Kick-off: reception robot with a screen for a face

Our exhibition and hotel customers want a robot that greets visitors, answers speech, plays video and leads people to mapped places. It should read as a friendly figure with a head, body, arms and legs. It carries and grasps nothing. We will build 60 a year. It is a middle-priced product, so cost matters, and tooling must pay back at that number. Processes and suppliers are open.

**Fits and interfaces**
- Our stock 21.5 inch touch display: glass 517 x 308 mm, 40 mm deep, 3 kg, VESA 100 mount. Its middle should be 850 to 1100 mm above the floor.
- Our 24 V charging dock: two contacts on the centre line, 66 and 92 mm above the floor.
- It turns on the spot inside a 900 mm circle, our narrowest doorway. Height is at most 1400 mm.
- Two people must be able to lift it: 50 kg at most.

**Duty**
- Eight hours on a charge, at a mean draw of 55 W.
- At least 0.5 m/s on smooth indoor floors, with ramps of 1 in 12 and door sills of 8 mm.
- It must notice obstacles ahead and never drive over a stair edge.
- On a level floor it stops within 200 mm when the emergency stop is pressed or power fails. Releasing the stop must not restart it. Staff must be able to push it by hand when it is off.

**Abuse**
- No damage from 300 N down on the head, 150 N on the glass, 150 N outward on an arm, 100 N sideways on anything that stands up from the head, or a 100 N bump on the charging contacts.
- It must not fall when pushed with 50 N at screen height from any side.
- A drink spilt on the base must not reach the electronics.

**Service**
- Battery and fuses can be changed without taking the figure off its base.

**Design reasoning**

**What the figure asks of its base**

The screen sets the proportions. I put its middle 967 mm above the floor and lean it back 7 degrees toward a standing reader. With a camera above the display and microphones below it, the head comes to 658 wide and 440 high, so there is weight high up on a base that must turn inside 900 mm. I budget 40 kg, but adding up the pieces gives about 45 kg, or 440 N. I use the heavier figure for loads until the first robot is weighed.

Nothing in the duty needs a moving neck or arm. Fixed ones save motors, bearings and flexing cables, and leave no joint for fingers. The only powered axes are two wheels.

**Keeping the tyres on the floor**

Two driven wheels on the middle line let it turn on the spot. If they were rigid, with casters before and behind, an 8 mm sill under the front caster would lift the axle by 8 x 231/437 = 4 mm, and the drive would be gone. Springing the casters instead would let the tall figure nod. So the figure stands on three rigid casters, one in front and two behind, and the drives are sprung.

Both drives sit on one welded rocker with its pivot 100 ahead of the axle. A separate arm for each wheel would let the figure sway sideways. A 30 x 30 x 1.5 tube makes the wheels rise and fall together. Each spring is squeezed from 85 to 56 mm at about 1.3 N/mm, which gives 38 N. With the rocker's weight, that puts an estimated 175 N on the tyres, 160 on the front caster and 105 on the rear pair. The wheels can fall 11 mm. The foot of a 1 in 12 ramp asks for 206 x 231/437/12 = 9 mm. At the crest they must rise 9 mm, which just squeezes the rubber stops.

The pivot is 66 above the floor, so driving forward adds two thirds of the push to the tyres' load. Braking and reversing take the same share away.

At an 8 mm sill the front caster has a 75 mm wheel and asks for a push of about 94 N; a 50 mm wheel would ask for 120. The rear casters carry less, so 50 mm wheels do there, at about 89 N, and they can swivel under the skirt. The 170 mm tyres then have to climb the sill themselves, which takes a friction of 36/77 = 0.47.

**Drive and brakes**

A 1 in 12 ramp pulls 440/12 = 37 N. Accelerating at 0.5 m/s² adds 22 N, so each wheel needs 59 x 0.085/2 = 2.5 N m plus rolling resistance. A 63 W brushless motor gives 0.2 N m, and a 20:1 planetary gearbox at 90% makes that 3.6 rated, with 8 at the driver's limit. The 94 N push takes 4.0 N m for a moment. The motor could reach 1.3 m/s, but the controller holds 0.5 on the level and uphill, and 0.3 downhill. Each wheel is keyed straight onto the gearbox shaft, whose bearings carry about 88 N on a level floor.

A spring-applied brake of 0.16 N m on each motor gives 2 x 0.16 x 20/0.085 = 75 N. On tile with a friction of 0.6, and with 50 ms to react, the robot stops from 0.5 m/s in 0.10 m.

The latching stop button has two contacts. One drops the drive relay; the other takes away the driver's enable and the brakes' supply. A separate reset button starts the drives again. A third button, held down, frees the brakes for pushing.

**A frame inside the skin**

Glued skins could carry the head, but then every push on the screen would load the body's bond lines. A single central post would stand in plain view and fill the gap between the legs, which is only 16 to 24 mm. So I hide a 30 x 30 x 2 steel tube in each leg. With 150 N on the glass, each post sees 75 x 0.757 = 57 N m at its foot, or about 30 MPa. The tubes also carry the cables: power up the left, Ethernet up the right, and both through a 40 mm hole in the neck.

A 6 mm steel crossbar joins the posts. The head stands on it and the arms hang under its ends. A 150 N pull at an arm's tip gives 153 MPa in the 6 mm arm bracket, across its upper screw holes. A 4 mm bracket would yield.

Below, a 4 mm steel plate carries the wheels and the battery. Six pillars hold a 6 mm aluminium plate for the figure.

**Skins for sixty a year**

Injection moulds for a head and torso of this size would never pay back at 60 a year. Glass-fibre lay-up needs only cheap moulds but many hours a piece. I choose vacuum-formed ABS, 3 mm for the figure and 4 for the base shell, bonded, filled and painted. Forming wants draft and no undercuts, so the body and arms split on one upright plane, and each half ends 6 mm short of its widest line. The head's white rim turns inward, so it is formed separately.

Small shaped pieces such as shoulders, soles and the dock block are sintered in nylon, and the badge and horn are printed in resin. None of these needs a tool. Brackets are laser-cut and bent.

**Seeing, power and spills**

A lidar looks through a 20 mm slot, 186 above the floor. Six pairs of ultrasonic probes sit below it. Under them a contact strip, 24 high and 10 deep, is bonded round the skirt. The sonar controller reads it, and at a touch the navigation computer stops the drives. Floor sensors look outward from the lower plate; the front ones see a spot 367 ahead of the axle, 161 before the front caster's contact. Motors, casters, sensors, computers and battery are all bought.

The 24 V, 20 Ah pack holds 480 Wh, so 55 W lasts 8.7 hours. The deck is bedded on sealant round its edge and its windows. A gasketed lid behind the legs opens onto the fuses.

**Assembly and service**

The rocker goes onto the lower plate first, then casters, battery and control tray, then pillars, upper plate and posts. The base shell and deck follow, then torso, crossbar, arms and head. The display goes in from the front, and the two hatches close last. The battery slides out at the rear once the dock block and one bracket are off. All four leads from the figure and the base shell to the chassis part under the deck lid.

**Check against the brief**

- Height: met, 1241 mm of 1400, to the horn's tip. Turning circle: met, about 790 mm of 900, set by the head's front edge. Screen height: met, 967, between 850 and 1100.
- Display and dock: met. The 517 x 308 glass lies in a recess of 520 x 311, the bracket takes VESA 100, and the contacts sit at 66 and 92.
- Mass: about 45 kg by estimate, to be weighed.
- Speed: met on level floors, 0.5 m/s, which the controller also allows uphill. Downhill, missed: there it holds 0.3, below the 0.5 asked, to keep the stop short. At a friction of 0.43 the tyres leave 1.3 - 9.8/12 = 0.48 m/s², so 0.4 takes 0.19 m, beyond the floor sensors' 161 mm, and 0.3 takes 0.015 + 0.3²/(2 x 0.48) = 0.11. Will that do for the buyer? Ramp: torque and wheel travel suffice; to be tested.
- Sills: forward, to be tested, as they need a friction of 0.47. At 0.43 that is missed from a standstill, so a grippier tyre or a larger wheel has to be chosen. Backward, missed: reversing unloads the tyres, so the controller must turn the robot round first. The buyer has to be asked about that, and about 0.2 m/s in reverse.
- Stopping: met on paper, 100 mm on dry tile and about 120 at a friction of 0.43, where 200 is allowed.
- Stair edges: to be tested. On that slicker floor 0.6 m/s would take 170 mm, beyond the 161 of warning, and the robot can't tell floors apart, so the controller holds 0.5 m/s on all level ones: 0.025 + 0.5²/(2 x 1.3) = 0.12 m.
- Obstacles: to be tested. A child whom the sensors miss could be pushed over, so the contact strip round the skirt stops the drives. It keeps the skirt in one piece, and ends clear of the dock at the back. The robot still runs on 0.12 m after a touch, and head and arms reach up to 395 - 311 = 84 mm past the strip, so bumps against a child-sized dummy are to be tested too. The strip is only 10 mm deep, so the controller must also slow down near people; to what speed has to be worked out.
- Running time: 8.7 hours when new, by nominal capacity only; to be tested. Below 92% of its capacity the pack no longer gives eight hours, so one with more reserve has to be found.
- Pushed at the screen: the weakest way is aslant, over the front caster and one tyre, at about 440 x 146/967 = 66 N less some lean. 50 N should hold; to be tested. The 150 N on the glass is a strength load only, and would tip or slide the robot. The brakes must slip first, at 75 N against 440 x 215/967 = 98 N, less some lean, to tip it backward, which has to be tested; no waiting place is mapped with a sill behind it.
- Strength: posts and arm brackets are met by calculation. A push on the glass's upper corner gives one post at most 150 x (1/2 + 258/164) x 0.91 = 283 N m, or 152 MPa; that and the arm brackets' 153 stay below the steel's 235. Head, horn, dock contacts, bonds and the upper plate round the posts' feet are to be tested. The foam behind the glass can't be trusted to share the 150 N with the face, and alone the foot of a 3 mm display bracket would see 150 x 212/151.5 = 210 MPa across its front slots, past its yield. So the bracket is 4 mm thick: 150 x 212/259 = 123 MPa, as the wider bends take 4 mm off its foot. At the glass's upper edge it still misses: 150 x (212 + 154)/259 = 212 MPa, past the alloy's 193. It must become 5 mm thick, for 150 x 366/387 = 142.
- Stop without restart: met by the circuit. Pushing by hand: met with the main switch off, but missed with a flat battery, as freeing the brakes takes current. They must get a hand release too; how staff reach it has to be worked out. Battery and fuses: met, as the 120 mm pack passes between tabs 124 apart, and the fuses lie under the deck lid.
- Spills: to be tested.
- Greeting, speech, video and guiding: the hardware is drawn; the software has to be written and tested.
- Cost: not costed. Prices for parts and forming moulds must show whether the tooling pays back at 60 a year.

The model that follows doesn't have the brakes' hand release or the 5 mm display bracket yet. Those, the open points above and the buyer's word on the downhill speed and on reversing hold up its release.

design.py (build123d, millimetres) builds the pieces and their assembly, and ends with product, the parts list, where each made piece names the folder of its shop programs. Its other words: bodies: what moves as one, the first standing still; joins: how the copies of a body hold; joints: a tree, each at 0 in the pose drawn; holds_by: the pair that keeps a setting, or hand, or load; stops: copies that meet at the end of a range; couples: gears, screws, belts and cables; rolls: how it runs on the floor; springs: their two ends; cables: drawn only; order: each copy with the way it comes from, and how far; show: about six seconds of the product at work; along: threaded on before the wire is fixed; in_place: wound, tied or threaded where it sits; yearly: how many are made in a year; spec: the ratings, loads, sizes and flows of such a product; drives: what moves each axis; unit: two parts of one bought reducer or screw. Part 1 of 4:

FILE: design.py
"""Screen-head reception robot: a fixed figure with a touch display for a face, on a differential-drive base."""
import math
from collections import namedtuple
from functools import cache

from build123d import *


# ---------------------------------------------------------------- sizes of the skin
# these are vacuum-formed ABS, bonded, filled and painted
WALL = 3
GLUE, TRIM, FILL = 0.1, 0.09, 0.6  # bond line; a trimmed edge ends this far short of its seam; a gap that the adhesive fills
BED = 2  # bed of polyurethane adhesive on the free side of a formed wall, which may be up to 5 thick by the seam
GROOVE_R, GROOVE_LIFT = 1.8, 0.9  # panel grooves: a round bead whose centre lies just off the skin

BASE_WALL = 4
SKIRT_R, SKIRT_Z, SKIRT_DRAFT = 301, 40, 1.5
KNEE_Z, KNEE_R = 142, 20  # where the skirt turns into the cone
RIM_R, RIM_Z, RIM_EDGE = 264, 222, 6
RECESS_R, RECESS_DRAFT, RECESS_EDGE = 231, 10, 6
DECK_Z, DECK_T = 210, 2
SLOT_Z, SLOT_H, SLOT_HALF = 186, 20, 58  # lidar slot; degrees to the centres of its ends
SLOT_END_R, SLOT_END_AT = 31.5, 290
SILL_W, SILL_HALF = 46, 66  # the floor of the slot
SONAR_Z, SONAR_APART, SONAR_PITCH, SONAR_PAIRS, SONAR_D = 128, 19, 20.7, 6, 16
STRIP_Z, STRIP_H, STRIP_T, STRIP_GAP, STRIP_PORT_AT, STRIP_PORT_D = 50, 24, 10, 300, 14, 4  # contact strip: its gap at the dock; degrees from the front to the hole for its lead

SEAM_Y = -18  # the upright plane through legs, body and arms
SEAM_SHIFT = 6  # each half ends this far short of its widest line, for draft
TORSO_ROWS = [  # z, half width, depth of the front, depth of the back, fullness
    (210, 154, 90, 90, 0.2), (290, 197, 150, 138, 0.07), (400, 222, 196, 174, 0),
    (500, 222, 200, 177, 0), (620, 206, 173, 153, 0), (740, 183, 127, 104, 0)]
CROTCH_Z, CROTCH_SLOPE, CROTCH_R = 362, 4, 4
LEG_GAP, SOLE_GAP = 16, 24  # between the legs, at the top and on the deck
LEG_BLEND, LEG_CREASE = 50, 9  # degrees round the body at which a leg runs into it, and the angle there
HIP_Z = 409
BIB_GROOVE = [(65, 760), (61, 705), (57, 664), (50, 628), (42, 603), (30, 586), (17, 580), (0, 583), (-8, 585)]  # degrees round the body, z

ARM_TIP_Z, ARM_TOP_Z, ARM_LEAN = 364, 745, 0.22
ARM_ROWS = [  # root of the share of the height, inner x, outer x, half depth
    (0, 292, 292, 0), (0.25, 246, 349, 84), (0.5, 243, 384, 120), (0.7, 235, 370, 118), (0.87, 201, 313, 89), (1, 130, 222, 48)]
ARM_GROOVES = [  # degrees round the arm from its outer side, z
    [(192, 468), (180, 468), (160, 473), (135, 490), (110, 515), (85, 547), (58, 579), (30, 602), (0, 610), (-12, 610)],
    [(196, 398), (180, 398), (150, 398), (118, 399), (94, 405), (82, 423), (81, 460), (76, 494), (59, 515), (30, 527), (0, 533), (-12, 533)]]
SHOULDER = Location((234, 0, 588), (0, 15, 0))  # the shoulder seam is the YZ plane of this frame

BADGE_Z, BADGE_W, BADGE_UP, BADGE_DOWN, BADGE_OUT, BADGE_SUNK = 641, 120, 30, 25, 36, 10
BADGE_PEG, BADGE_PEG_X, BADGE_PEG_Z = 8, 25, 11

HEAD_TILT = 7
HEAD = Location((0, -226, 967), (-HEAD_TILT, 0, 0))  # origin in the middle of the glass, y into the head
HEAD_W, HEAD_H, HEAD_R, HEAD_DEPTH = 658, 440, 122, 390
HEAD_SEAM, HEAD_DRAFT, HEAD_BACK_R = 28, 1.5, 28
BROW_Y, BROW_R = 13, 14  # front of the white rim, and its edge
FACE_W, FACE_H, FACE_R, FACE_Y, FACE_ROLL = 629, 412, 108, -3, 30
SCREEN_W, SCREEN_H, SCREEN_R = 522, 313, 7  # the recess
GRILLE_Y, GRILLE_HOLE, GRILLE_RAYS = 192, 2.5, 18
GRILLE_RINGS = [(0, 1), (5, 6), (10, 12), *((r, GRILLE_RAYS) for r in (15, 20, 26, 34, 45, 61))]  # radius, holes
CAMERA_Z, CAMERA_RING, CAMERA_BORE, RING_Y = 183, 20, 14.5, -4
MIC_Z, MIC_PITCH, MIC_RING, MIC_BORE = -179, 31.5, 12, 6
PICTURE_W, PICTURE_H, GLASS_W, GLASS_H = 476, 268, 517, 308
HORN_X, HORN_Y, HORN_LEAN, HORN_L, HORN_ROOT, HORN_TIP = 116, 334, 30, 113, 19, 6.5

# ---------------------------------------------------------------- sizes of the chassis
CLEAR = {3: 3.4, 4: 4.5, 5: 5.5, 6: 6.6, 8: 9}  # clearance holes
CLINCH = {3: (4.2, 6.3, 1.5), 4: (5.4, 7.9, 2), 5: (6.4, 8.7, 2)}  # self-clinching nuts: hole, body, height
INSERTS = {4: (5.6, 4.7), 6: (8, 12.7)}  # heat-set inserts: hole, length
PLATE_R, PLATE_Z, PLATE_T, PLATE_BACK, PLATE_GATE = 286, 42, 4, 272, 256  # its rear edge, beside and behind the battery
PLATE_TOP = PLATE_Z + PLATE_T
UPPER_R, UPPER_T, UPPER_WINDOW, UPPER_WINDOW_Y = 222, 6, (190, 84), -145
PILLAR_D, PILLAR_TAP, PILLAR_AT = 20, 14, [(112, -177), (185, -60), (160, 130)]
SHELL_SCREW_R, SHELL_SCREW_ANGLES, SHELL_SINK = 200, (0, 50, 130, 180, 230, 310), 11.2
STAY_ANGLES, STAY_FACE, STAY_SCREW, STAY_W, STAY_H, STAY_T = (32, 55, 120, 240, 305, 328), 293.5, 268, 24, 32, 2

WHEEL_D, WHEEL_W, TRACK, RIM_D, RIM_WEB, HUB_D = 170, 40, 500, 136, 6, 32
AXLE_Z = WHEEL_D / 2
MOUNT_X = 218  # the face of the gearbox; along the axle, sizes count from it
GEAR_RATIO, GEAR_L, GEAR_SQUARE, GEAR_PCD, GEAR_PILOT, GEAR_SHAFT, KEY_W, KEYWAY = 20, 62, 62, 70, 50, 14, 5, 9.3  # 60 mm planetary gearbox; DIN 6885 key
GEAR_PILOT_L, GEAR_COLLAR, GEAR_COLLAR_Z, SHAFT_END = 3, 17, 5, 35
MOTOR_L, MOTOR_SQUARE, MOTOR_HOLES, MOTOR_SHAFT, BRAKE_L, ENCODER_L, ENCODER_HOLES = 60, 57, 47.14, 8, 25, 16, 46  # NEMA 23 face
DRIVE_ROOM = [(66, 34), (140, 88), (215, 170)]  # cut out of the lower plate for motor, gearbox and wheel: from this x outward, so wide

# One castor leads, large enough for a door's sill. Two follow, as far out as they can swivel under the skirt, and clear of the battery's way
Caster = namedtuple("Caster", "height wheel trail span")  # span: inside its bridge
FRONT_CASTER, FRONT_CASTER_Y = Caster(100, 75, 24, 132), -230
REAR_CASTER, CASTER_R, CASTER_ANGLE = Caster(70, 50, 18, 96), 246, 30
CASTER_PLATE, CASTER_HOLES, CASTER_T, WELL_R = 60, 46, 2.5, 16
BRIDGE_T, BRIDGE_W, BRIDGE_FOOT, BRIDGE_SCREW_OUT, BRIDGE_SCREW_PITCH = 4, 64, 30, 19, 40  # foot and screws count from the span
PIVOT_Y, PIVOT_D, BUMP, DROOP = -100, 8, 5, 6.5  # degrees that the wheels rise and fall
ROCKER_T, ROCKER_MARGIN = 4, 3
BEAM, BEAM_WALL, BEAM_R, BEAM_Y, BEAM_LAND, BEAM_VENT = 30, 1.5, 3, -143, 6, 12
BLOCK_W, BLOCK_D, BLOCK_H, BLOCK_SCREWS, BLOCK_PLAY = 24, 32, 32, 20, 0.5
PIN_GROOVE, PIN_GROOVE_W, PIN_END = 6, 0.75, 3  # DIN 6799, 6
BUFFER_D, BUFFER_H, BUFFER_X, DROOP_BUFFER_D, DROOP_BUFFER_BORE = 20, 20, 175, 24, 11.5
SPRING_X, SPRING_Y, SPRING_D, SPRING_WIRE, SPRING_COILS, SPRING_FREE = 192, 62, 24, 2, 10, 85
SEAT_W, SEAT_L, SEAT_SLOT, GUIDE_D, GUIDE_L, GUIDE_TAP = 36, 44, (14, 22), 12, 100, 18  # the tab that a spring presses on; its slot clears the spring's rod, also with the buffers squeezed

BATTERY_W, BATTERY_L, BATTERY_H, BATTERY_Y = 120, 190, 80, 133
STRAP_T, STRAP_W, STRAP_FOOT, STRAP_LIP, STRAP_TAB, PAD_T, PAD_SQUEEZE = 2, 70, 22, 50, 36, 6, 2
DRIVER_W, DRIVER_L, DRIVER_H, DRIVER_Y = 130, 60, 30, -61
LIDAR_Y, LIDAR_D, LIDAR_H, LIDAR_EYE, LIDAR_HOLES = -190, 76, 41, 30.5, 40
STAND_Y, STAND_SPAN, STAND_W, STAND_FOOT, STAND_T, STAND_SCREW_Y = -194, 70, 64, 20, 2, (-220, -206)  # on the front bridge
# At any slant, a drop sensor sees an edge 160 before a wheel meets it, where the stop takes up to 120; backward 135, where it takes 25
DROP_R, DROP_HOLE, DROP_LOOK, REAR_DROP_LOOK = 272, (20, 12), 72, 55  # the looks: degrees off the sensor's axis
DROP_ANGLES = [(24.5, -15), (66, 66), (129, 150)]  # degrees from the front, on each side: where it sits, where it looks
ECHO_Y, ECHO_SIZE, ECHO_PITCH, ECHO_SADDLE, ECHO_SADDLE_H = -254, (110, 32, 14), 8, 21, 30  # the sonar controller, under the sill
TRAY_W, TRAY_FROM, TRAY_TO, TRAY_T, TRAY_LIP, TRAY_POST, TRAY_HOLES = 270, -54, 222, 2, 16, 90, (240, 190, 0, 51)
BOARD_T, STANDOFF = 1.6, 10
POWER_AT, POWER_SIZE = (0, 122), (190, 140)
POWER_HOLES = [(x, y) for y in (64, -4) for x in (-89, 0, 89)] + [(-89, -64), (89, -64)]
POWER_PLUGS = {"battery": (-66, 51), "switch": (-14, 51), "drive": (66, 51), "dock": (-82, 30), "socket": (-82, 14), "fan": (-82, -14),
               "head": (-66, -14), "computer": (-12, -14), "signals": (24, -14), "panel": (52, -14), "enable": (70, -14),
               "left brake": (84, 17), "right brake": (84, 8)}
SWITCH_PEGS = [(3.18, 6.17), (3.18, -6.17)]  # of the Mega-Fit socket
NAV_AT, NAV_SIZE, NAV_HOLES = (0, 3), (130, 90), (122, 82)
NAV_PLUGS = {**{name: (48 - 16 * k, -39) for k, name in enumerate(("drop 1", "drop 3", "can", "lidar", "sonar", "drop 4", "drop 2"))},
             **{name: (48 - 16 * k, 39) for k, name in enumerate(("battery", "rear sonar 1", "rear drop", "dock", "rear sonar 2", "signals", "power"))},
             "network": (-48, -21), "imu": (56, 17), "drop 5": (56, -1), "drop 6": (-56, 17)}
IMU_AT, IMU_SIZE, IMU_HOLES = (110, 20), (26, 36), 28
FAN_AT, FAN_SIZE, FAN_H, FAN_HOLES = (-102, 0), 60, 15, 50
PLUG_H = 8
DOCK_W, DOCK_TOP, DOCK_Y, DOCK_WALL, DOCK_BOSS, DOCK_RIB, DOCK_PLAY = 148, 134, 292, 4, 6, 12, 1.5
TAB_W, TAB_TOP, TAB_SCREW_Z = 12, 76, 66  # two tabs of the lower plate take the dock block
CONTACT_L, CONTACT_W, CONTACT_T, CONTACT_HOLES, CONTACT_SINK, CONTACT_Z = 70, 12, 3, 50, 6.8, (66, 92)
SLEEVE_D, SLEEVE_L, LUG_T, LUG_REACH, LUG_BARREL, LUG_L = 8, 12, 0.8, 10, 4.5, 10  # from the stud of a contact to its lead
SWITCH_X, SWITCH_Z, SWITCH_D, SOCKET_D = 55, 92, 19, 8
EYE_Z, EYE_SONAR_X, EYE_DROP_X = 117, 56, 28  # what looks backward; the dock receiver is in the middle
SERVICE_Y, SERVICE, SERVICE_R = 146, (190, 92), 24  # the way to fuses and plugs, behind the legs
LID_LAP, LID_T, LID_GAP, LID_SCREW_X, LID_SPACER = 9, 4, 2, 104, 8
COUPLER_X, COUPLER_SIZE, COUPLER_EARS, COUPLER_EAR_T, COUPLER_LOOP = {"network": -24, "sonar": 14}, (18, 34, 16), 26, 3, 24  # at that way's front edge
EARTH_AT = (150, 75)
SADDLE_W, SADDLE_H, SADDLE_T, SADDLE_BASE, SADDLE_Y, SADDLE_X, NECK_SADDLE_Y, PLATE_SADDLE_Y = 36, 8, 5, 19, 210, (-66, -14, 112), -60, -60

# ---------------------------------------------------------------- sizes inside the figure
POST_X, POST, POST_WALL, POST_R, POST_PORT, POST_PORT_Z, CABLE_HOLE = 82, 30, 2, 3, 18, 668, 22
FOOT, FOOT_T, FOOT_R, FOOT_BOLTS = 74, 6, 6, 54
SOLE_PLAY, SOLE_WALL, SOLE_WELT, SOLE_H, FOOT_WINDOW = 1, 2.5, 1.5, 16, 84
POST_CAP, POST_CAP_T, POST_CAP_HOLES = (40, 74), 6, 56
BAR_T, BAR_HALF, BAR_END_W, BAR_MID_W, BAR_SINK = 6, 160, 84, 144, 13.5
ARM_SEAT_X, ARM_BRACKET_W, ARM_TONGUE_X, ARM_LEG, ARM_PLAY = 209, 68, 118, 76, 1
ARM_SCREW_Y, ARM_SCREW_DROP, ARM_BOLT_X, ARM_BOSS, ARM_BOSS_L = 24, (26, 66), 139, 16, 18  # drops count from the plane of the neck
ARM_RIB, ARM_RIB_Z = 6, 635
TIE_W, TIE_T, TIE_FROM, TIE_TO = 28, 6, 425, 700
HATCH_W, HATCH_H, HATCH_R, HATCH_Z, HATCH_LAP, HATCH_SCREWS = 150, 190, 20, 560, 11, (120, 156)
STOP_Z, STOP_HOLE, STOP_PAD, STOP_PAD_T = 612, 22.3, 46, 5  # IEC 60947-5-1 panel hole
KNOB_Z, KNOB_PAD = (555, 510), 30  # reset button, brake release button
NECK_BOLTS, NECK_HOLE, NECK_PLATE_W, NECK_PLATE_T, NECK_PLATE_Y, NECK_LIP = (80, 120), 40, 140, 3, (-190, 75), 18
NECK_STUDS = (90, 26, -145)  # pitch in x, pitch in y, y of their middle
NECK_SPACER = 11
GLASS_T, MODULE, DISPLAY_T = 3, (496, 292), 14  # touch glass; the LCD module behind it; both together
DISPLAY_BOX, DISPLAY_BACK, VESA, GASKET_GAP = (280, 180), 40, 100, 2  # VESA 100
RECESS_Y = DISPLAY_T + GASKET_GAP  # floor of the face's recess
SET_HOLE, SET_SLOT = 5.5, 7.5  # M4 holes and slots that leave room to set the display
FACE_WINDOW, BROW_WINDOW, WINDOW_R = (300, 200), (528, 319), 12
MAST_W, MAST_T, MAST_TOP, MAST_FOOT, MAST_LIP = 126, 4, 62, 76, 20
BRAIN_Z, BRAIN_SIZE, BRAIN_HOLES = -125, (100, 100), (90, 90)
BRAIN_PLUGS = {"power": (9, 35), "network": (-9, 35), "display": (25, -40), "camera": (0, -40), "mics": (-38, 10), "left": (38, -15), "right": (-38, -15)}
DOOR_W, DOOR_H, DOOR_R, DOOR_LAP, DOOR_FRAME_T = 340, 320, 30, 14, 6
CAMERA_BOARD, CAMERA_HOLES, CAMERA_BOARD_Y, LENS_D = 38, 28, 24, 14  # 38 x 38 camera module, M12 lens
MIC_BOARD, MIC_HOLES, MIC_HOLDER_T, MIC_PLUG_X, SEAL_T = (184, 22), (-62, 0, 62), 7, -79, 3
SPEAKER_D, SPEAKER_PCD, SPEAKER_RING, SPEAKER_RING_H, SPEAKER_MOUTH, SPEAKER_PILOT = 66, 74, 136, 5, 58, 1.7
RIB_X, RIB_Y, RIB_H, RIB_END, RIB_T = 105, (-185, 125), 32, 12, 8
CLEAT_L, CLEAT_LAP, CLEAT_X, CLEAT_Z = 8, 42, 140, 50
ROOF_RIB_X, ROOF_RIB_H, ROOF_RIB_TO = 45, 28, 360
HORN_PEG, HORN_PEG_X, HORN_PLATE, HORN_PLATE_T = 5, 12, (110, 48), 3


def sin(a):
    return math.sin(math.radians(a))


def cos(a):
    return math.cos(math.radians(a))


def tan(a):
    return math.tan(math.radians(a))


def steps(first, last, count):
    return [first + (last - first) * k / (count - 1) for k in range(count)]


def through(rows, s):
    """The sizes at s, on the smooth curve through the rows."""
    weights = [math.prod((s - o[0]) / (r[0] - o[0]) for o in rows if o is not r) for r in rows]
    return [sum(w * r[k] for w, r in zip(weights, rows)) for k in range(1, len(rows[0]))]


def under(skin, t, z, depth):
    """The point that lies depth under a skin, square to it."""
    normal = (skin(t + 0.01, z) - skin(t - 0.01, z)).cross(skin(t, z + 0.01) - skin(t, z - 0.01)).normalized()
    return skin(t, z) + normal * depth


def section_of(skin, z, depth, flat=False):
    """A closed section of a skin; it starts behind the seam."""
    points = [under(skin, t, z, depth) for t in range(-90, 270, 15)]
    if flat:
        points = [Vector(p.X, p.Y, z) for p in points]
    return Wire([Edge.make_spline(points, periodic=True, parameters=list(range(len(points) + 1)))])


def bead(skin, course, depth):
    """The tool of a panel groove; depth under the skin, the ridge that it leaves inside."""
    path = Edge.make_spline([under(skin, t, z, -GROOVE_LIFT) for t, z in course])
    return Solid.sweep(Face(Wire.make_circle(GROOVE_R + depth, Plane(path @ 0, z_dir=path % 0))), Wire([path]))


def block(x0, x1, y0, y1, z0, z1):
    return Solid.make_box(x1 - x0, y1 - y0, z1 - z0, Plane((x0, y0, z0)))


def grid(dx, dy, x=0, y=0):
    return [(x + i * dx / 2, y + j * dy / 2) for j in (-1, 1) for i in (1, -1)]


def ring(d, count, start=0):
    return [(d / 2 * cos(start + k * 360 / count), d / 2 * sin(start + k * 360 / count)) for k in range(count)]


def at(frame, points, z=0, flip=False):
    """Places on a frame; a screw there points to the frame's -z, or to +z if flipped."""
    return [frame * Location((x, y, z), (180 * flip, 0, 0)) for x, y in points]


def holes(points, d):
    with Locations(*points):
        Circle(d / 2, mode=Mode.SUBTRACT)


def rods(places, d, z0, z1, mode=Mode.ADD):
    add([Solid.make_cylinder(d / 2, z1 - z0, Plane.XY.offset(z0)).moved(p) for p in places], mode=mode)


def folded(corners, t):
    """The section of sheet t thick, bent at one t of radius, along its middle line."""
    with BuildSketch(mode=Mode.PRIVATE) as strip:
        with BuildLine():
            FilletPolyline(*corners, radius=1.5 * t)
        trace(line_width=t)
    return strip.sketch


def turned(*outline):
    """A body of revolution about z, from its half section (r, z)."""
    with BuildPart(mode=Mode.PRIVATE) as part:
        with BuildSketch(Plane.XZ):
            Polygon(*outline, align=None)
        revolve(axis=Axis.Z)
    return part.part


# ---------------------------------------------------------------- frames
FLOOR = HEAD * Location((0, HEAD_SEAM, -HEAD_H / 2), (HEAD_DRAFT, 0, 0))  # underside of the head, z into it
NECK_SLOPE = HEAD_TILT - HEAD_DRAFT
NECK_Z = FLOOR.position.Z - (SEAM_Y - FLOOR.position.Y) * tan(NECK_SLOPE)
NECK = Location((0, 0, NECK_Z), (-NECK_SLOPE, 0, 0))  # the same plane, over the seam
BODY = Location((0, SEAM_Y, 0))  # legs, body and arms are drawn about the seam
NECK_GAP = 0.8
FRONT, BACK = 1, 2
WORLD = Location()
ABOUT = Rot(0, 0, 180)
SIDES = (WORLD, ABOUT)  # left, right
REAR = BODY * ABOUT  # the back of the body is drawn facing -y
FACING = Rot(90, 0, 0)  # z out of the front, y up
BEHIND = Rot(-90, 0, 0)  # z out of the back, y down
SIDEWAYS = Rot(0, 90, 0)  # z to the left


def torso_skin(side):
    """The front or the back of the body, both drawn toward -y. t runs from the side (0) over the middle (90)."""
    def skin(t, z):
        sizes = through(TORSO_ROWS, z)
        a, b, full = sizes[0], sizes[side] + SEAM_SHIFT, sizes[3]
        return Vector(a * cos(t) * (1 + full * sin(t) ** 2), SEAM_SHIFT - b * sin(t) * (1 + full * cos(t) ** 2), z)
    return skin


def arm_skin(t, z):
    """The front of the left arm."""
    inner, outer, depth = through(ARM_ROWS, math.sqrt((z - ARM_TIP_Z) / (ARM_TOP_Z - ARM_TIP_Z)))
    return Vector((outer + inner) / 2 + (outer - inner) / 2 * (cos(t) - ARM_LEAN * sin(t) ** 2), SEAM_SHIFT - depth * sin(t), z)


@cache
def egg(side, depth, short=0):
    """Half of the body's envelope, depth under its skin. It runs on past the soles and the neck."""
    heights = steps(DECK_Z - 35, ARM_TOP_Z + 35, 23)
    whole = Solid.make_loft([section_of(torso_skin(side), z, depth, z in (heights[0], heights[-1])) for z in heights])
    return whole.split(Plane.XZ.offset(short), Keep.TOP)


@cache
def stride(side, depth):
    """The room between the legs: narrow at the seam, flaring toward the skin, with a sloping roof."""
    body = torso_skin(side)

    def flank(t, z):
        gap = (SOLE_GAP + (LEG_GAP - SOLE_GAP) * (z - DECK_Z) / (CROTCH_Z - DECK_Z)) / 2
        start, end = Vector(gap - 0.4, 12, z), body(LEG_BLEND, z)
        way = (body(LEG_BLEND - 1, z) - body(LEG_BLEND + 1, z)).normalized().rotate(Axis.Z, -LEG_CREASE)
        poles = [start, start + Vector(1.5, 0.55 * end.Y, 0), end - way * 0.62 * (end.X - gap), end]
        s = t / 100
        return sum((p * math.comb(3, k) * s ** k * (1 - s) ** (3 - k) for k, p in enumerate(poles)), Vector()) if s <= 1 else end + way * (s - 1) * 1.86 * (end.X - gap)

    wires = []
    for z in steps(DECK_Z - 40, CROTCH_Z + 35, 10):
        points = []
        for t in range(0, 121, 8):
            p, q = flank(t, z), under(flank, t, z, 1)
            lean = Vector(q.X - p.X, q.Y - p.Y, 0)
            points.append(p - lean * (depth / lean.length ** 2))
        right = Edge.make_spline(points, parameters=list(range(len(points))))
        a, b = points[0], points[-1]
        wires.append(Wire([right, *Wire.make_polygon([b, (b.X, -240, z), (-b.X, -240, z), (-b.X, b.Y, z)], close=False).edges(),
                           right.mirror(Plane.YZ), Edge.make_line((-a.X, a.Y, z), a)]))
    roof = Plane((0, 0, CROTCH_Z + depth), x_dir=(1, 0, 0), z_dir=(0, sin(CROTCH_SLOPE), cos(CROTCH_SLOPE)))
    room = Solid.make_loft(wires).split(roof, Keep.BOTTOM)
    top = room.faces().sort_by(Axis.Z)[-1]
    return room.fillet(CROTCH_R + depth, [e for e in top.edges() if e.bounding_box().max.Y > 0 > e.bounding_box().min.Y])


@cache
def torso_form(side, depth):
    """Half of the body with its legs and grooves, depth under its skin."""
    skin = torso_skin(side)
    with BuildPart() as form:
        add(egg(side, depth, TRIM))
        add(stride(side, depth), mode=Mode.SUBTRACT)
        add(bead(skin, [(t, HIP_Z) for t in range(-10, 191, 10)], depth), mode=Mode.SUBTRACT)
        for course in (BIB_GROOVE, [(180 - t, z) for t, z in BIB_GROOVE]):
            add(bead(skin, course, depth), mode=Mode.SUBTRACT)
    return form.part


@cache
def arm_body(depth, short=0):
    """The front half of the left arm, depth under its skin."""
    heights = [ARM_TIP_Z + (ARM_TOP_Z - ARM_TIP_Z) * s * s for s in steps(0.02, 1, 26)]
    tip = Vertex(ARM_ROWS[0][1], SEAM_SHIFT, ARM_TIP_Z + depth)
    whole = Solid.make_loft([tip, *(section_of(arm_skin, z, depth, z == heights[-1]) for z in heights)])
    return whole.split(Plane.XZ.offset(short), Keep.TOP)


@cache
def arm_form(depth):
    """The same with its grooves, in the frame of the shoulder seam."""
    with BuildPart() as form:
        add(arm_body(depth, TRIM))
        for course in ARM_GROOVES:
            add(bead(arm_skin, course, depth), mode=Mode.SUBTRACT)
    return form.part.solid().moved(SHOULDER.inverse())


@cache
def head_form(length, edge, depth):
    """A drafted cup from the head's seam, forward (length under 0) or back, depth under its skin."""
    with BuildPart() as form:
        with BuildSketch(Plane((0, HEAD_SEAM, 0), x_dir=(1, 0, 0), z_dir=(0, length, 0))):
            RectangleRounded(HEAD_W - 2 * depth, HEAD_H - 2 * depth, HEAD_R - depth)
        extrude(amount=abs(length) - depth, taper=HEAD_DRAFT)
        fillet(form.edges().group_by(Axis.Y)[0 if length < 0 else -1], edge - depth)
    return form.part


@cache
def face_form(depth):
    """The black face with its recess, depth under its skin."""
    roll = FACE_ROLL - math.sqrt(FACE_ROLL ** 2 - (FACE_ROLL - BROW_Y + FACE_Y) ** 2) - depth  # how far the roll would run on outside the face's edge
    with BuildPart() as recess:
        with BuildSketch(Plane.XZ.offset(-RECESS_Y - GLUE - depth)):
            RectangleRounded(SCREEN_W - 2 + 2 * depth, SCREEN_H - 2 + 2 * depth, SCREEN_R + depth)
        extrude(amount=FACE_ROLL, taper=-3)
        fillet(recess.edges().group_by(Axis.Y)[-1], 1.5 + depth)
    with BuildPart() as form:
        with BuildSketch(Plane.XZ.offset(-FACE_Y - depth)):
            RectangleRounded(FACE_W + 2 * roll, FACE_H + 2 * roll, FACE_R + roll)
        extrude(amount=-FACE_ROLL - 5)
        fillet(form.edges().group_by(Axis.Y)[0], FACE_ROLL - depth)
        add(recess.part, mode=Mode.SUBTRACT)
        fillet(form.faces().sort_by(Axis.Y)[0].inner_wires()[0].edges(), WALL + 1.5 - depth)
    return form.part


def turned_shell(corners, radii, depth):
    """A body of revolution about z, depth under the outline through corners (r, z), which runs from the rim to the axis."""
    ways = [(Vector(*b) - Vector(*a)).normalized() for a, b in zip(corners, corners[1:])]
    normals = [Vector(-w.Y, w.X) for w in ways]
    mitres = [normals[0], *((a + b) / (1 + a.dot(b)) for a, b in zip(normals, normals[1:])), normals[-1]]
    points = [Vector(*c) + m * depth for c, m in zip(corners, mitres)]
    points[0] -= ways[0] * ((points[0].Y - corners[0][1]) / ways[0].Y)
    with BuildPart() as form:
        with BuildSketch(Plane.XZ) as outline:
            Polygon(*points, (0, corners[0][1]), align=None)
            for p, r, a, b in zip(points[1:], radii, ways, ways[1:]):
                fillet(outline.vertices().sort_by_distance(p)[0], r - math.copysign(depth, a.cross(b).Z))
        revolve(axis=Axis.Z)
    return form.part


SHELF_Z = DECK_Z - DECK_T  # floor of the base shell's recess
SHELF_R = RECESS_R - (RIM_Z - SHELF_Z) * tan(RECESS_DRAFT)


def skirt_r(z):
    return SKIRT_R - (z - SKIRT_Z) * tan(SKIRT_DRAFT)


@cache
def base_form(depth):
    corners = [(SKIRT_R, SKIRT_Z), (skirt_r(KNEE_Z), KNEE_Z), (RIM_R, RIM_Z), (RECESS_R, RIM_Z), (SHELF_R, SHELF_Z), (0, SHELF_Z)]
    return turned_shell(corners, [KNEE_R, RIM_EDGE, RECESS_EDGE, RECESS_EDGE], depth)


# ---------------------------------------------------------------- base shell and deck
UPPER_TOP = SHELF_Z - BASE_WALL
UPPER_Z = UPPER_TOP - UPPER_T
PILLARS = [(s * x, y) for x, y in PILLAR_AT for s in (1, -1)]
POSTS = [(POST_X, SEAM_Y), (-POST_X, SEAM_Y)]
SHELL_SCREWS = [(SHELL_SCREW_R * cos(a), SHELL_SCREW_R * sin(a)) for a in SHELL_SCREW_ANGLES]
SONARS = [Rot(0, 0, (k - (SONAR_PAIRS - 1) / 2) * SONAR_PITCH) * Location((0, -skirt_r(z), z), (90 - SKIRT_DRAFT, 0, 0))
          for k in range(SONAR_PAIRS) for z in (SONAR_Z + SONAR_APART / 2, SONAR_Z - SONAR_APART / 2)]
STRIP_PORT = Rot(0, 0, STRIP_PORT_AT) * Location((0, -skirt_r(STRIP_Z + STRIP_H / 2), STRIP_Z + STRIP_H / 2), (90 - SKIRT_DRAFT, 0, 0))  # z outward
NOTCH_W, NOTCH_TOP = DOCK_W + 2 * DOCK_PLAY, DOCK_TOP + DOCK_PLAY
FOOT_WINDOW_R = FOOT_R + (FOOT_WINDOW - FOOT) / 2
LID_SCREWS = [(s * LID_SCREW_X, SERVICE_Y) for s in (1, -1)]
HEAD_ROOM = 12  # a hole that an M6 button head stands in


def make_base_shell():
    with BuildPart() as shell:
        add(base_form(0))
        add(base_form(BASE_WALL), mode=Mode.SUBTRACT)
        with BuildSketch(Plane.XY.offset(SLOT_Z)):  # lidar slot
            SlotArc(Edge.make_circle(SLOT_END_AT, start_angle=270 - SLOT_HALF, end_angle=270 + SLOT_HALF), 2 * SLOT_END_R)
        extrude(amount=SLOT_H / 2, both=True, mode=Mode.SUBTRACT)
        rods(SONARS, SONAR_D, -8, 2, Mode.SUBTRACT)
        rods([STRIP_PORT], STRIP_PORT_D, -8, 2, Mode.SUBTRACT)
        with BuildSketch(Plane.XY.offset(SHELF_Z)):  # windows for the feet and for service, room for screws
            with Locations(*POSTS):
                RectangleRounded(FOOT_WINDOW, FOOT_WINDOW, FOOT_WINDOW_R)
            with Locations(*PILLARS):
                Circle(HEAD_ROOM / 2)
            with Locations((0, SERVICE_Y)):
                RectangleRounded(*SERVICE, SERVICE_R)
            with Locations(*LID_SCREWS):
                Circle(SET_HOLE / 2)
        extrude(amount=-BASE_WALL, mode=Mode.SUBTRACT)
        with Locations(*at(WORLD, SHELL_SCREWS, SHELF_Z)):
            CounterSinkHole(CLEAR[5] / 2, SHELL_SINK / 2, BASE_WALL, 90)
        add(block(-NOTCH_W / 2, NOTCH_W / 2, PLATE_BACK, SKIRT_R + 1, SKIRT_Z, NOTCH_TOP), mode=Mode.SUBTRACT)  # for the dock block; the battery passes through
    return shell.part


SILL_Z = SLOT_Z - SLOT_H / 2
CONE = math.degrees(math.atan2(skirt_r(KNEE_Z) - RIM_R, RIM_Z - KNEE_Z))
SILL_R = RIM_R + (RIM_Z - SILL_Z) * tan(CONE) - BASE_WALL / cos(CONE) - GLUE


def make_slot_sill():
    """Bonded into the cone, level with the slot's lower edge: it stiffens the skirt and hides the chassis."""
    with BuildPart() as sill:
        with BuildSketch():
            SlotArc(Edge.make_circle(SILL_R - SILL_W / 2, start_angle=270 - SILL_HALF, end_angle=270 + SILL_HALF), SILL_W)
        extrude(amount=WALL)
    return sill.part


DECK_TOP, DECK_PLAY = RIM_Z - 2, 0.5


def deck_form(depth, top=DECK_TOP):
    foot = SHELF_R - DECK_PLAY
    return turned_shell([(foot + (top - SHELF_Z) * tan(RECESS_DRAFT), -top), (foot, -SHELF_Z), (0, -SHELF_Z)], [RECESS_EDGE], depth).mirror(Plane.XY)


def make_deck():
    """A shallow tray that hides the screws of the base shell. It is bedded in the recess on sealant, round its edge and round each window."""
    with BuildPart() as deck:
        add(deck_form(0))
        add(deck_form(DECK_T), mode=Mode.SUBTRACT)
        with BuildSketch(Plane.XY.offset(SHELF_Z)):
            with Locations(*POSTS):
                RectangleRounded(FOOT_WINDOW, FOOT_WINDOW, FOOT_WINDOW_R)
            with Locations((0, SERVICE_Y)):
                RectangleRounded(*SERVICE, SERVICE_R)
            with Locations(*LID_SCREWS):
                Circle(SET_HOLE / 2)
        extrude(amount=DECK_T, mode=Mode.SUBTRACT)
    return deck.part


SEALANT_LAP, SEALANT_DEEP = 2, 6


def make_deck_sealant():
    """Gunned into the gap round the deck, and tooled from the rim over the deck's edge: what is spilt on the rim runs onto the deck, not under it."""
    edge = SHELF_R - DECK_PLAY + (DECK_TOP - SHELF_Z) * tan(RECESS_DRAFT) - DECK_T / 2
    with BuildPart() as sealant:
        add(turned((edge, DECK_TOP), (edge - SEALANT_DEEP * tan(RECESS_DRAFT), DECK_TOP - SEALANT_DEEP), (RECESS_R + SEALANT_LAP, DECK_TOP - SEALANT_DEEP),
                   (RECESS_R + SEALANT_LAP, DECK_TOP + 1)))
        add([base_form(0), deck_form(0)], mode=Mode.SUBTRACT)
    return sealant.part


def lid_outline():
    with BuildSketch(mode=Mode.PRIVATE) as outline:
        with Locations((0, SERVICE_Y)):
            RectangleRounded(2 * (LID_SCREW_X + LID_LAP), SERVICE[1] + 2 * LID_LAP, SERVICE_R + 2 * LID_LAP)
    return outline.sketch


def make_deck_lid():
    """Over the fuses and plugs of the power board; stiff enough to press its gasket all round."""
    with BuildPart() as lid:
        with BuildSketch():
            add(lid_outline())
            holes(LID_SCREWS, CLEAR[4])
        extrude(amount=LID_T)
    return lid.part


def make_lid_gasket():
    """Closed-cell foam: a spill stays on the deck. Two spacers end its squeeze at a third."""
    with BuildPart() as gasket:
        with BuildSketch():
            add(lid_outline())
            with Locations((0, SERVICE_Y)):
                RectangleRounded(*SERVICE, SERVICE_R, mode=Mode.SUBTRACT)
            holes(LID_SCREWS, LID_SPACER)
        extrude(amount=SEAL_T)
    return gasket.part


# ---------------------------------------------------------------- body and arms
def neck_plane(side, below=0):
    return Plane((0, 0, NECK_Z - NECK_GAP - below), x_dir=(1, 0, 0), z_dir=(0, sin(NECK_SLOPE) * (1 if side == FRONT else -1), cos(NECK_SLOPE)))


def on_torso(side, x, z):
    return torso_skin(side)(math.degrees(math.acos(x / through(TORSO_ROWS, z)[0])), z)


def arm_room(side):
    """The notch in the rim of this half, as it is drawn, that the arms' brackets pass."""
    return block(-SKIRT_R, SKIRT_R, -ARM_BRACKET_W / 2 - ARM_PLAY, ARM_BRACKET_W, -2 * BAR_T - ARM_PLAY, BAR_T).moved(NECK if side == FRONT else ABOUT * NECK * ABOUT)


def both_halves(half):
    return half(FRONT).fuse(half(BACK).mirror(Plane.XZ))


def torso_half(side):
    with BuildPart(mode=Mode.PRIVATE) as half:
        add(torso_form(side, 0))
        add(torso_form(side, WALL), mode=Mode.SUBTRACT)
        split(bisect_by=Plane.XY.offset(DECK_Z + SOLE_WELT + GLUE))
        split(bisect_by=neck_plane(side), keep=Keep.BOTTOM)
        add(arm_room(side), mode=Mode.SUBTRACT)
    return half.part


BADGE_PEGS = {way: [Location((x, on_torso(FRONT, x, z).Y, z)) * FACING for x in (-BADGE_PEG_X, BADGE_PEG_X) for z in [BADGE_Z + way * BADGE_PEG_Z]] for way in (1, -1)}
HATCH_PLANE = Plane((0, 0, HATCH_Z), x_dir=(1, 0, 0), z_dir=(0, -1, 0))
HATCH_SPOTS = [Location(on_torso(BACK, x, z)) * FACING for x, z in grid(*HATCH_SCREWS, y=HATCH_Z)]
HATCH_SEAT, HATCH_BOSS = -3, -8  # under the skin: the screw's head, the frame
STOP, *KNOBS = [Plane(on_torso(BACK, 0, z), x_dir=(1, 0, 0), z_dir=on_torso(BACK, 0, z) - under(torso_skin(BACK), 90, z, 1)).offset(0.5).location
                for z in (STOP_Z, *KNOB_Z)]


def hatch_prism(grow):
    with BuildPart(mode=Mode.PRIVATE) as prism:
        with BuildSketch(HATCH_PLANE.offset(100)):
            RectangleRounded(HATCH_W + 2 * grow, HATCH_H + 2 * grow, HATCH_R + grow)
        extrude(amount=100)
    return prism.part


def make_torso_front():
    with BuildPart() as front:
        add(torso_half(FRONT))
        rods(BADGE_PEGS[1] + BADGE_PEGS[-1], BADGE_PEG, -8, 4, Mode.SUBTRACT)
    return front.part


def make_torso_back():
    with BuildPart() as back:
        add(torso_half(BACK))
        add(hatch_prism(0), mode=Mode.SUBTRACT)
    return back.part


def make_torso_hatch():
    with BuildPart() as room:
        add(egg(BACK, WALL))
        rods(HATCH_SPOTS, 13, HATCH_BOSS, 4, Mode.SUBTRACT)
    with BuildPart() as hatch:
        add(egg(BACK, 0))
        add(hatch_prism(-0.5), mode=Mode.INTERSECT)
        add(room.part, mode=Mode.SUBTRACT)
        rods([STOP], STOP_PAD, -STOP_PAD_T, 0)
        rods([STOP], STOP_HOLE, -10, 1, Mode.SUBTRACT)
        rods(KNOBS, KNOB_PAD, -STOP_PAD_T, 0)
        rods(KNOBS, SWITCH_D + 0.4, -10, 1, Mode.SUBTRACT)
        rods(HATCH_SPOTS, 9, HATCH_SEAT, 5, Mode.SUBTRACT)
        rods(HATCH_SPOTS, CLEAR[4], -10, 0, Mode.SUBTRACT)
    return hatch.part


def make_hatch_frame():
    with BuildPart() as room:
        add(egg(BACK, WALL + GLUE + SOLE_WALL))
        add(hatch_prism(-HATCH_LAP))
        rods(HATCH_SPOTS, 20, HATCH_BOSS - 8, 8, Mode.SUBTRACT)
    with BuildPart() as frame:
        add(egg(BACK, WALL + GLUE))
        add(hatch_prism(HATCH_LAP), mode=Mode.INTERSECT)
        add(room.part, mode=Mode.SUBTRACT)
        rods(HATCH_SPOTS, 14, HATCH_BOSS, 8, Mode.SUBTRACT)
        rods(HATCH_SPOTS, INSERTS[4][0], HATCH_BOSS - 9, 0, Mode.SUBTRACT)
    return frame.part


@cache
def make_sole():
    """Bonded into the left leg across its seam, with the leg's trimmed edge on its welt. Its collar drops over the post's foot; sealant beds it on the deck."""
    def leg(depth, z0, z1):
        return both_halves(lambda side: (egg(side, depth) & block(0, SKIRT_R, -SKIRT_R, 1, z0, z1)) - stride(side, depth))

    with BuildPart() as sole:
        add(leg(0, DECK_Z, DECK_Z + SOLE_WELT))
        add(leg(WALL + BED, DECK_Z, DECK_Z + SOLE_H))
        add(leg(WALL + BED + SOLE_WALL, DECK_Z + SOLE_WALL, DECK_Z + SOLE_H + 1), mode=Mode.SUBTRACT)
        collar = Plane((POST_X, 0, UPPER_TOP))
        with BuildSketch(collar):
            RectangleRounded(FOOT_WINDOW - 2 * SOLE_PLAY, FOOT_WINDOW - 2 * SOLE_PLAY, FOOT_WINDOW_R - SOLE_PLAY)
        extrude(amount=DECK_Z - UPPER_TOP)
        with BuildSketch(collar):
            RectangleRounded(FOOT + 2 * SOLE_PLAY, FOOT + 2 * SOLE_PLAY, FOOT_R + SOLE_PLAY)
        extrude(amount=SOLE_H, mode=Mode.SUBTRACT)
        chamfer(sole.faces().sort_by(Axis.Z)[0].inner_wires()[0].edges(), 1)
    return sole.part


def make_seam_tie():
    with BuildPart() as tie:
        add(egg(BACK, WALL + GLUE))
        add(block(0, SKIRT_R, -TIE_W / 2, 1, TIE_FROM, TIE_TO), mode=Mode.INTERSECT)
        add(egg(BACK, WALL + GLUE + TIE_T), mode=Mode.SUBTRACT)
        add(bead(torso_skin(BACK), BIB_GROOVE, WALL + FILL), mode=Mode.SUBTRACT)
        mirror(about=Plane.XZ)
    return tie.part


ARM_SEAT = [Location((ARM_SEAT_X, s * ARM_SCREW_Y, -drop), (0, -90, 0)) for drop in ARM_SCREW_DROP for s in (1, -1)]  # in the plane of the neck; z points inward


@cache
def make_shoulder():
    """The left arm inward of the shoulder seam. It lies on the body, two ribs take its bracket, and its lip is bonded into the arm's shells."""
    seam = Plane(SHOULDER * SIDEWAYS)

    def half(side):
        with BuildPart() as room:
            add(arm_body(SOLE_WALL))
            split(bisect_by=seam.offset(-4), keep=Keep.BOTTOM)
            add(arm_body(WALL + FILL + SOLE_WALL))
            add(egg(side, -GLUE - WALL), mode=Mode.SUBTRACT)
            split(bisect_by=neck_plane(side, SOLE_WALL), keep=Keep.BOTTOM)
            add(block(0, SKIRT_R, -ARM_SCREW_Y - ARM_RIB / 2, -ARM_SCREW_Y + ARM_RIB / 2, ARM_RIB_Z, ARM_TOP_Z), mode=Mode.SUBTRACT)
        with BuildPart() as part:
            add(arm_body(0))
            split(bisect_by=seam, keep=Keep.BOTTOM)
            add(arm_body(WALL + FILL).split(seam.offset(10), Keep.BOTTOM))
            add(egg(side, -GLUE), mode=Mode.SUBTRACT)
            split(bisect_by=neck_plane(side), keep=Keep.BOTTOM)
            add(room.part, mode=Mode.SUBTRACT)
        return part.part

    hole, length = INSERTS[6]
    wide, bosses = ARM_BRACKET_W / 2 + ARM_PLAY, [NECK * p for p in ARM_SEAT]
    with BuildPart() as shoulder:
        add(both_halves(half))
        add(block(BAR_HALF, ARM_SEAT_X, -wide, wide, -ARM_LEG - ARM_PLAY, ARM_PLAY - BAR_T).moved(NECK), mode=Mode.SUBTRACT)
        rods(bosses, ARM_BOSS, -ARM_BOSS_L, 0)
        rods(bosses, hole, -length - 2, 0, Mode.SUBTRACT)
    return shoulder.part


def other_hand(part, about=Plane.YZ):
    with BuildPart() as twin:
        add(part)
        mirror(about=about, mode=Mode.REPLACE)
    return twin.part


def make_right_sole():
    return other_hand(make_sole())


def make_right_shoulder():
    return other_hand(make_shoulder())


@cache
def make_arm_shell_a():
    """The front of the left arm, and the back of the right."""
    with BuildPart() as shell:
        add(arm_form(0))
        add(arm_form(WALL), mode=Mode.SUBTRACT)
        split(bisect_by=Plane.YZ.offset(GLUE))
    return shell.part


def make_arm_shell_b():
    return other_hand(make_arm_shell_a(), Plane.XZ)


def badge_half(way, height):
    with BuildPart() as dome:
        with BuildSketch():
            Ellipse(BADGE_W / 2, BADGE_OUT + BADGE_SUNK)
            split(bisect_by=Plane.XZ, keep=Keep.BOTTOM)
        revolve(axis=Axis.X)
    with BuildPart() as half:
        with Locations((0, on_torso(FRONT, 0, BADGE_Z).Y + BADGE_SUNK, BADGE_Z)):
            add(dome.part.transform_geometry(Matrix([[1, 0, 0, 0], [0, 1, 0, 0], [0, 0, height / (BADGE_OUT + BADGE_SUNK), 0]])))
        split(bisect_by=Plane.XY.offset(BADGE_Z), keep=Keep.TOP if way > 0 else Keep.BOTTOM)
        add(egg(FRONT, -GLUE), mode=Mode.SUBTRACT)
        rods(BADGE_PEGS[way], BADGE_PEG - 0.3, -WALL, 5)
    return half.part


def make_badge():
    return badge_half(1, BADGE_UP + 3)


def make_badge_seat():
    return badge_half(-1, BADGE_DOWN + 3)


# ---------------------------------------------------------------- head, in its own frame
def wall_at(y):
    return (y - HEAD_SEAM) * tan(HEAD_DRAFT)


NECK_IN_HEAD = HEAD.inverse() * BODY * NECK
CHEEKS = [Location((s * (HEAD_W / 2 - wall_at(GRILLE_Y)), GRILLE_Y, 0)) * Rot(0, 0, s * HEAD_DRAFT) * Rot(0, s * 90, 0) for s in (1, -1)]  # z outward
CROWN = Location((HORN_X, HORN_Y, HEAD_H / 2 - wall_at(HORN_Y)), (-HEAD_DRAFT, 0, 0))
GRILLE = [p for r, count in GRILLE_RINGS for p in ring(2 * r, count)]
MICS = [((k - 1.5) * MIC_PITCH, MIC_Z) for k in range(4)]
CAP_SCREWS = grid(2 * POST_X, POST_CAP_HOLES)
DOOR_SCREWS = [(i * (DOOR_W - DOOR_LAP) / 2, j * (DOOR_H / 2 - DOOR_R - 10)) for i in (1, -1) for j in (1, 0, -1)]
DOOR = Location((0, HEAD_DEPTH, 0)) * BEHIND
BROW_BACK = Location((0, BROW_Y + WALL + GLUE, 0)) * BEHIND
LENS_HOLE, BROW_WINDOW_R = LENS_D + 2, SCREEN_R + WALL + 1


def make_head_shell():
    with BuildPart() as shell:
        add(head_form(HEAD_DEPTH - HEAD_SEAM, HEAD_BACK_R, 0))
        add(head_form(HEAD_DEPTH - HEAD_SEAM, HEAD_BACK_R, WALL), mode=Mode.SUBTRACT)
        split(bisect_by=Plane.XZ.offset(-HEAD_SEAM - TRIM), keep=Keep.BOTTOM)
        rods([p for cheek in CHEEKS for p in at(cheek, GRILLE)], GRILLE_HOLE, -5, 1, Mode.SUBTRACT)
        with BuildSketch(Plane(DOOR)):
            RectangleRounded(DOOR_W, DOOR_H, DOOR_R)
        extrude(amount=-WALL - 1, mode=Mode.SUBTRACT)
        for points, d in (([(0, 0)], NECK_HOLE), (grid(*NECK_BOLTS) + CAP_SCREWS, HEAD_ROOM)):
            rods(at(NECK_IN_HEAD, points), d, -1, 5, Mode.SUBTRACT)
        rods([CROWN], CLEAR[6], -5, 1, Mode.SUBTRACT)
        rods(at(CROWN, [(HORN_PEG_X, 0)]), HORN_PEG, -5, 1, Mode.SUBTRACT)
    return shell.part


def make_head_rim():
    """The white rim: it turns inward, so it is formed apart from the shell"""
    with BuildPart() as rim:
        add(head_form(BROW_Y - HEAD_SEAM, BROW_R, 0))
        add(head_form(BROW_Y - HEAD_SEAM, BROW_R, WALL), mode=Mode.SUBTRACT)
        split(bisect_by=Plane.XZ.offset(TRIM - HEAD_SEAM))
        with BuildSketch(Plane.XZ.offset(-BROW_Y)):
            RectangleRounded(*BROW_WINDOW, BROW_WINDOW_R)
            with Locations((0, CAMERA_Z)):
                Circle(LENS_HOLE / 2)
            with Locations(*MICS):
                Circle(MIC_BORE / 2)
        extrude(amount=-WALL - 1, mode=Mode.SUBTRACT)
    return rim.part

def make_face_plate():
    """Its edge is bonded on the rim, and its recess passes through it."""
    with BuildPart() as face:
        add(face_form(0))
        add(face_form(WALL), mode=Mode.SUBTRACT)
        with BuildSketch(Plane.XZ.offset(-BROW_Y)):
            Rectangle(HEAD_W, HEAD_H)
            RectangleRounded(*BROW_WINDOW, BROW_WINDOW_R, mode=Mode.SUBTRACT)
        extrude(amount=-FACE_ROLL, mode=Mode.SUBTRACT)
        with BuildSketch(Plane.XZ.offset(-BROW_Y)):
            RectangleRounded(*FACE_WINDOW, WINDOW_R)
            with Locations((0, CAMERA_Z)):
                Circle(CAMERA_RING / 2)
            with Locations(*MICS):
                Circle(MIC_RING / 2)
        extrude(amount=FACE_ROLL, both=True, mode=Mode.SUBTRACT)
    return face.part


RING_L, RING_PLAY, RING_EDGE = BROW_Y - RING_Y, 0.1, 0.3


def trim_ring(outer, bore):
    with BuildPart() as part:
        with BuildSketch():
            Circle((outer - RING_PLAY) / 2)
            Circle(bore / 2, mode=Mode.SUBTRACT)
        extrude(amount=RING_L)
        chamfer(part.edges().group_by(Axis.Z)[-1], RING_EDGE)
    return part.part


def make_camera_ring():
    return trim_ring(CAMERA_RING, CAMERA_BORE)


def make_mic_ring():
    return trim_ring(MIC_RING, MIC_BORE)


def make_horn():
    lean = Rot(HEAD_TILT + HEAD_DRAFT, HORN_LEAN, 0)
    taper = math.degrees(math.asin((HORN_ROOT - HORN_TIP) / HORN_L))
    with BuildPart() as cone:
        with BuildSketch(Plane.XZ):
            with BuildLine():
                flank = Polyline((0, HORN_L + HORN_TIP), (0, -HORN_ROOT), (HORN_TIP * cos(taper) + (HORN_L + HORN_ROOT + HORN_TIP * sin(taper)) * tan(taper), -HORN_ROOT),
                                 (HORN_TIP * cos(taper), HORN_L + HORN_TIP * sin(taper)))
                RadiusArc(flank @ 1, flank @ 0, -HORN_TIP)
            make_face()
        revolve(axis=Axis.Z)
    with BuildPart() as horn:
        add(cone.part.moved(lean))
        split(bisect_by=Plane.XY)
        rods([WORLD], 7, 0, 12, Mode.SUBTRACT)  # for an M6 insert
        rods(at(WORLD, [(HORN_PEG_X, 0)]), HORN_PEG - 0.3, -WALL + 0.5, 0)
    return horn.part


def make_horn_plate():
    """Bonded under the crown: it spreads a knock on the horn."""
    with BuildPart() as plate:
        with BuildSketch():
            SlotOverall(*HORN_PLATE)
            holes([(0, 0)], CLEAR[6])
        extrude(amount=HORN_PLATE_T)
    return plate.part


CLEATS = [Rot(0, a, 0) * Location((s * along, 0, size / 2)) for a, size, along in ((0, HEAD_H, CLEAT_X), (180, HEAD_H, CLEAT_X), (90, HEAD_W, CLEAT_Z), (270, HEAD_W, CLEAT_Z)) for s in (1, -1)]


def seam_rib(end, front, back):
    """Lies under the wall from the rim's flange to y = end, and is front and back deep at its ends."""
    y, z = BROW_Y + WALL + GLUE, -WALL - GLUE
    with BuildPart() as rib:
        with BuildSketch(Plane.YZ) as outline:
            Polygon((y, z - front), (y + 4, z - front), (end, z - back), (end, z - wall_at(end)), (y, z - wall_at(y) - 0.05), align=None)
            fillet(outline.vertices().sort_by_distance((y, z))[0], BROW_R)
        extrude(amount=CLEAT_L / 2, both=True)
    return rib.part


def make_rim_cleat():
    """Bonded across the seam of rim and shell, which it lines up."""
    return seam_rib(HEAD_SEAM + CLEAT_LAP, 20, 3)


def make_roof_rib():
    """Bonded from the rim to the back: it takes a hand that leans on the head."""
    return seam_rib(ROOF_RIB_TO, ROOF_RIB_H, ROOF_RIB_H)


def make_floor_rib():
    """Bonded on the head's floor: it brings a hand that leans on the head in to the crossbar."""
    front, back = RIB_Y
    with BuildPart() as rib:
        with BuildSketch() as outline:
            Polygon((front, 0), (back, 0), (back, RIB_END), (BAR_MID_W / 2, RIB_H), (-BAR_MID_W / 2, RIB_H), (front, RIB_END), align=None)
            fillet([v for v in outline.vertices() if v.Y], 6)
        extrude(amount=RIB_T)
    return rib.part


def make_head_hatch():
    with BuildPart() as hatch:
        with BuildSketch():
            RectangleRounded(DOOR_W - 1, DOOR_H - 1, DOOR_R - 0.5)
            holes(DOOR_SCREWS, CLEAR[4])
            with Locations((0, -105), (0, 105)), GridLocations(16, 0, 13, 1):  # vents, low and high
                SlotOverall(50, 5, rotation=90, mode=Mode.SUBTRACT)
        extrude(amount=WALL)
    return hatch.part


def make_door_frame():
    with BuildPart() as frame:
        with BuildSketch():
            RectangleRounded(DOOR_W + 2 * DOOR_LAP, DOOR_H + 2 * DOOR_LAP, DOOR_R + DOOR_LAP)
            RectangleRounded(DOOR_W - 2 * DOOR_LAP, DOOR_H - 2 * DOOR_LAP, DOOR_R - DOOR_LAP, mode=Mode.SUBTRACT)
            holes(DOOR_SCREWS, INSERTS[4][0])
        extrude(amount=DOOR_FRAME_T)
    return frame.part


SPEAKER_SCREWS = ring(SPEAKER_PCD, 4, 45)


def make_speaker_ring():
    """Bonded behind the grille; z runs into the head. It holds the cone close behind the dense middle of the holes, and shuts the outer ones.
    The 18 cm3 of air before the cone and the 360 mm2 of holes pass the voice to over 4 kHz."""
    with BuildPart() as part:
        with BuildSketch():
            Circle(SPEAKER_RING / 2)
            Circle(SPEAKER_MOUTH / 2, mode=Mode.SUBTRACT)
            holes(SPEAKER_SCREWS, SPEAKER_PILOT)
        extrude(amount=SPEAKER_RING_H)
    return part.part


CAMERA_HOLDER_T = CAMERA_BOARD_Y - BROW_Y - WALL - GLUE


def make_camera_holder():
    with BuildPart() as holder:
        with BuildSketch():
            RectangleRounded(CAMERA_BOARD, CAMERA_BOARD, 4)
            Rectangle(18.6, 18.6, mode=Mode.SUBTRACT)
            holes(grid(CAMERA_HOLES, CAMERA_HOLES), 1.75)
        extrude(amount=CAMERA_HOLDER_T)
    return holder.part


MIC_PORTS = [(x, 0) for x, z in MICS]
MIC_SCREWS = [(x, 0) for x in MIC_HOLES]
MIC_SEAL = (4 * MIC_PITCH + 14, 16)
MIC_BOSS, SEAL_GAP = 6, 2


def make_mic_holder():
    with BuildPart() as holder:
        with BuildSketch():
            RectangleRounded(*MIC_SEAL, 3)
        extrude(amount=MIC_HOLDER_T)
        rods(at(WORLD, MIC_SCREWS), MIC_BOSS, 0, MIC_HOLDER_T + SEAL_GAP)
        rods(at(WORLD, MIC_SCREWS), 1.75, 0, 10, Mode.SUBTRACT)
        rods(at(WORLD, MIC_PORTS), 3, 0, 10, Mode.SUBTRACT)
    return holder.part


def make_mic_seal():
    with BuildPart() as seal:
        with BuildSketch():
            RectangleRounded(*MIC_SEAL, 3)
            holes(MIC_SCREWS, MIC_BOSS + 1)
            holes(MIC_PORTS, 3)
        extrude(amount=SEAL_T)
    return seal.part


MIC_PORT_D = 0.5


def make_mic_board():
    with BuildPart() as board:
        with BuildSketch():
            RectangleRounded(*MIC_BOARD, 2)
            holes(MIC_SCREWS, 2.7)
            holes(MIC_PORTS, MIC_PORT_D)
        extrude(amount=BOARD_T)
    return board.part


def make_display_gasket():
    """Adhesive on both sides, behind the frame of the LCD module."""
    with BuildPart() as gasket:
        with BuildSketch():
            RectangleRounded(*MODULE, 4)
            RectangleRounded(MODULE[0] - 20, MODULE[1] - 20, 4, mode=Mode.SUBTRACT)
        extrude(amount=SEAL_T)
    return gasket.part


# ---------------------------------------------------------------- frame of the figure
POST_Z = UPPER_TOP + FOOT_T
POST_L = NECK_Z - (BAR_T + POST_CAP_T) / cos(NECK_SLOPE) - POST_Z  # on its axis
FOOT_HOLES = grid(FOOT_BOLTS, FOOT_BOLTS)
STUDS = grid(*NECK_STUDS[:2], y=NECK_STUDS[2])
STUD_HOLE = 4
ARM_BOLTS = grid(2 * ARM_BOLT_X, 2 * ARM_SCREW_Y)


def make_post_foot():
    with BuildPart() as foot:
        with BuildSketch():
            RectangleRounded(FOOT, FOOT, FOOT_R)
            holes(FOOT_HOLES, CLEAR[8])
            holes([(0, 0)], CABLE_HOLE + 3)
        extrude(amount=FOOT_T)
    return foot.part


def make_post():
    """Square tube, mitred to the slope of the neck; the cables leave by either port."""
    with BuildPart() as post:
        with BuildSketch():
            RectangleRounded(POST, POST, POST_R)
            RectangleRounded(POST - 2 * POST_WALL, POST - 2 * POST_WALL, POST_R - POST_WALL, mode=Mode.SUBTRACT)
        extrude(amount=POST_L + POST)
        split(bisect_by=Plane(Location((0, 0, POST_L), (-NECK_SLOPE, 0, 0))), keep=Keep.BOTTOM)
        rods([Location((0, 0, POST_PORT_Z - POST_Z)) * SIDEWAYS], POST_PORT, -POST, POST, Mode.SUBTRACT)
    return post.part


def make_post_cap():
    with BuildPart() as cap:
        with BuildSketch():
            RectangleRounded(*POST_CAP, FOOT_R)
            holes([(0, POST_CAP_HOLES / 2), (0, -POST_CAP_HOLES / 2)], 6)
        extrude(amount=POST_CAP_T)
    return cap.part


def make_crossbar():
    """Drawn in the plane of the neck: the head stands on it, the arms hang under its ends."""
    with BuildPart() as bar:
        with BuildSketch() as outline:
            quarter = ((BAR_HALF, BAR_END_W), (POST_X + 45, BAR_END_W), (POST_X - 27, BAR_MID_W))
            Polygon(*[(i * a, j * b / 2) for i, j in ((1, 1), (-1, 1), (-1, -1), (1, -1)) for a, b in quarter[::i * j]], align=None)
            fillet(outline.vertices(), 12)
        extrude(amount=-BAR_T)
        for points, d in (([(0, 0)], NECK_HOLE), (grid(*NECK_BOLTS), 6), (CAP_SCREWS, CLEAR[6])):
            rods(at(WORLD, points), d, -BAR_T, 0, Mode.SUBTRACT)
        with Locations(*ARM_BOLTS):
            CounterSinkHole(CLEAR[6] / 2, BAR_SINK / 2, BAR_T, 90)
    return bar.part
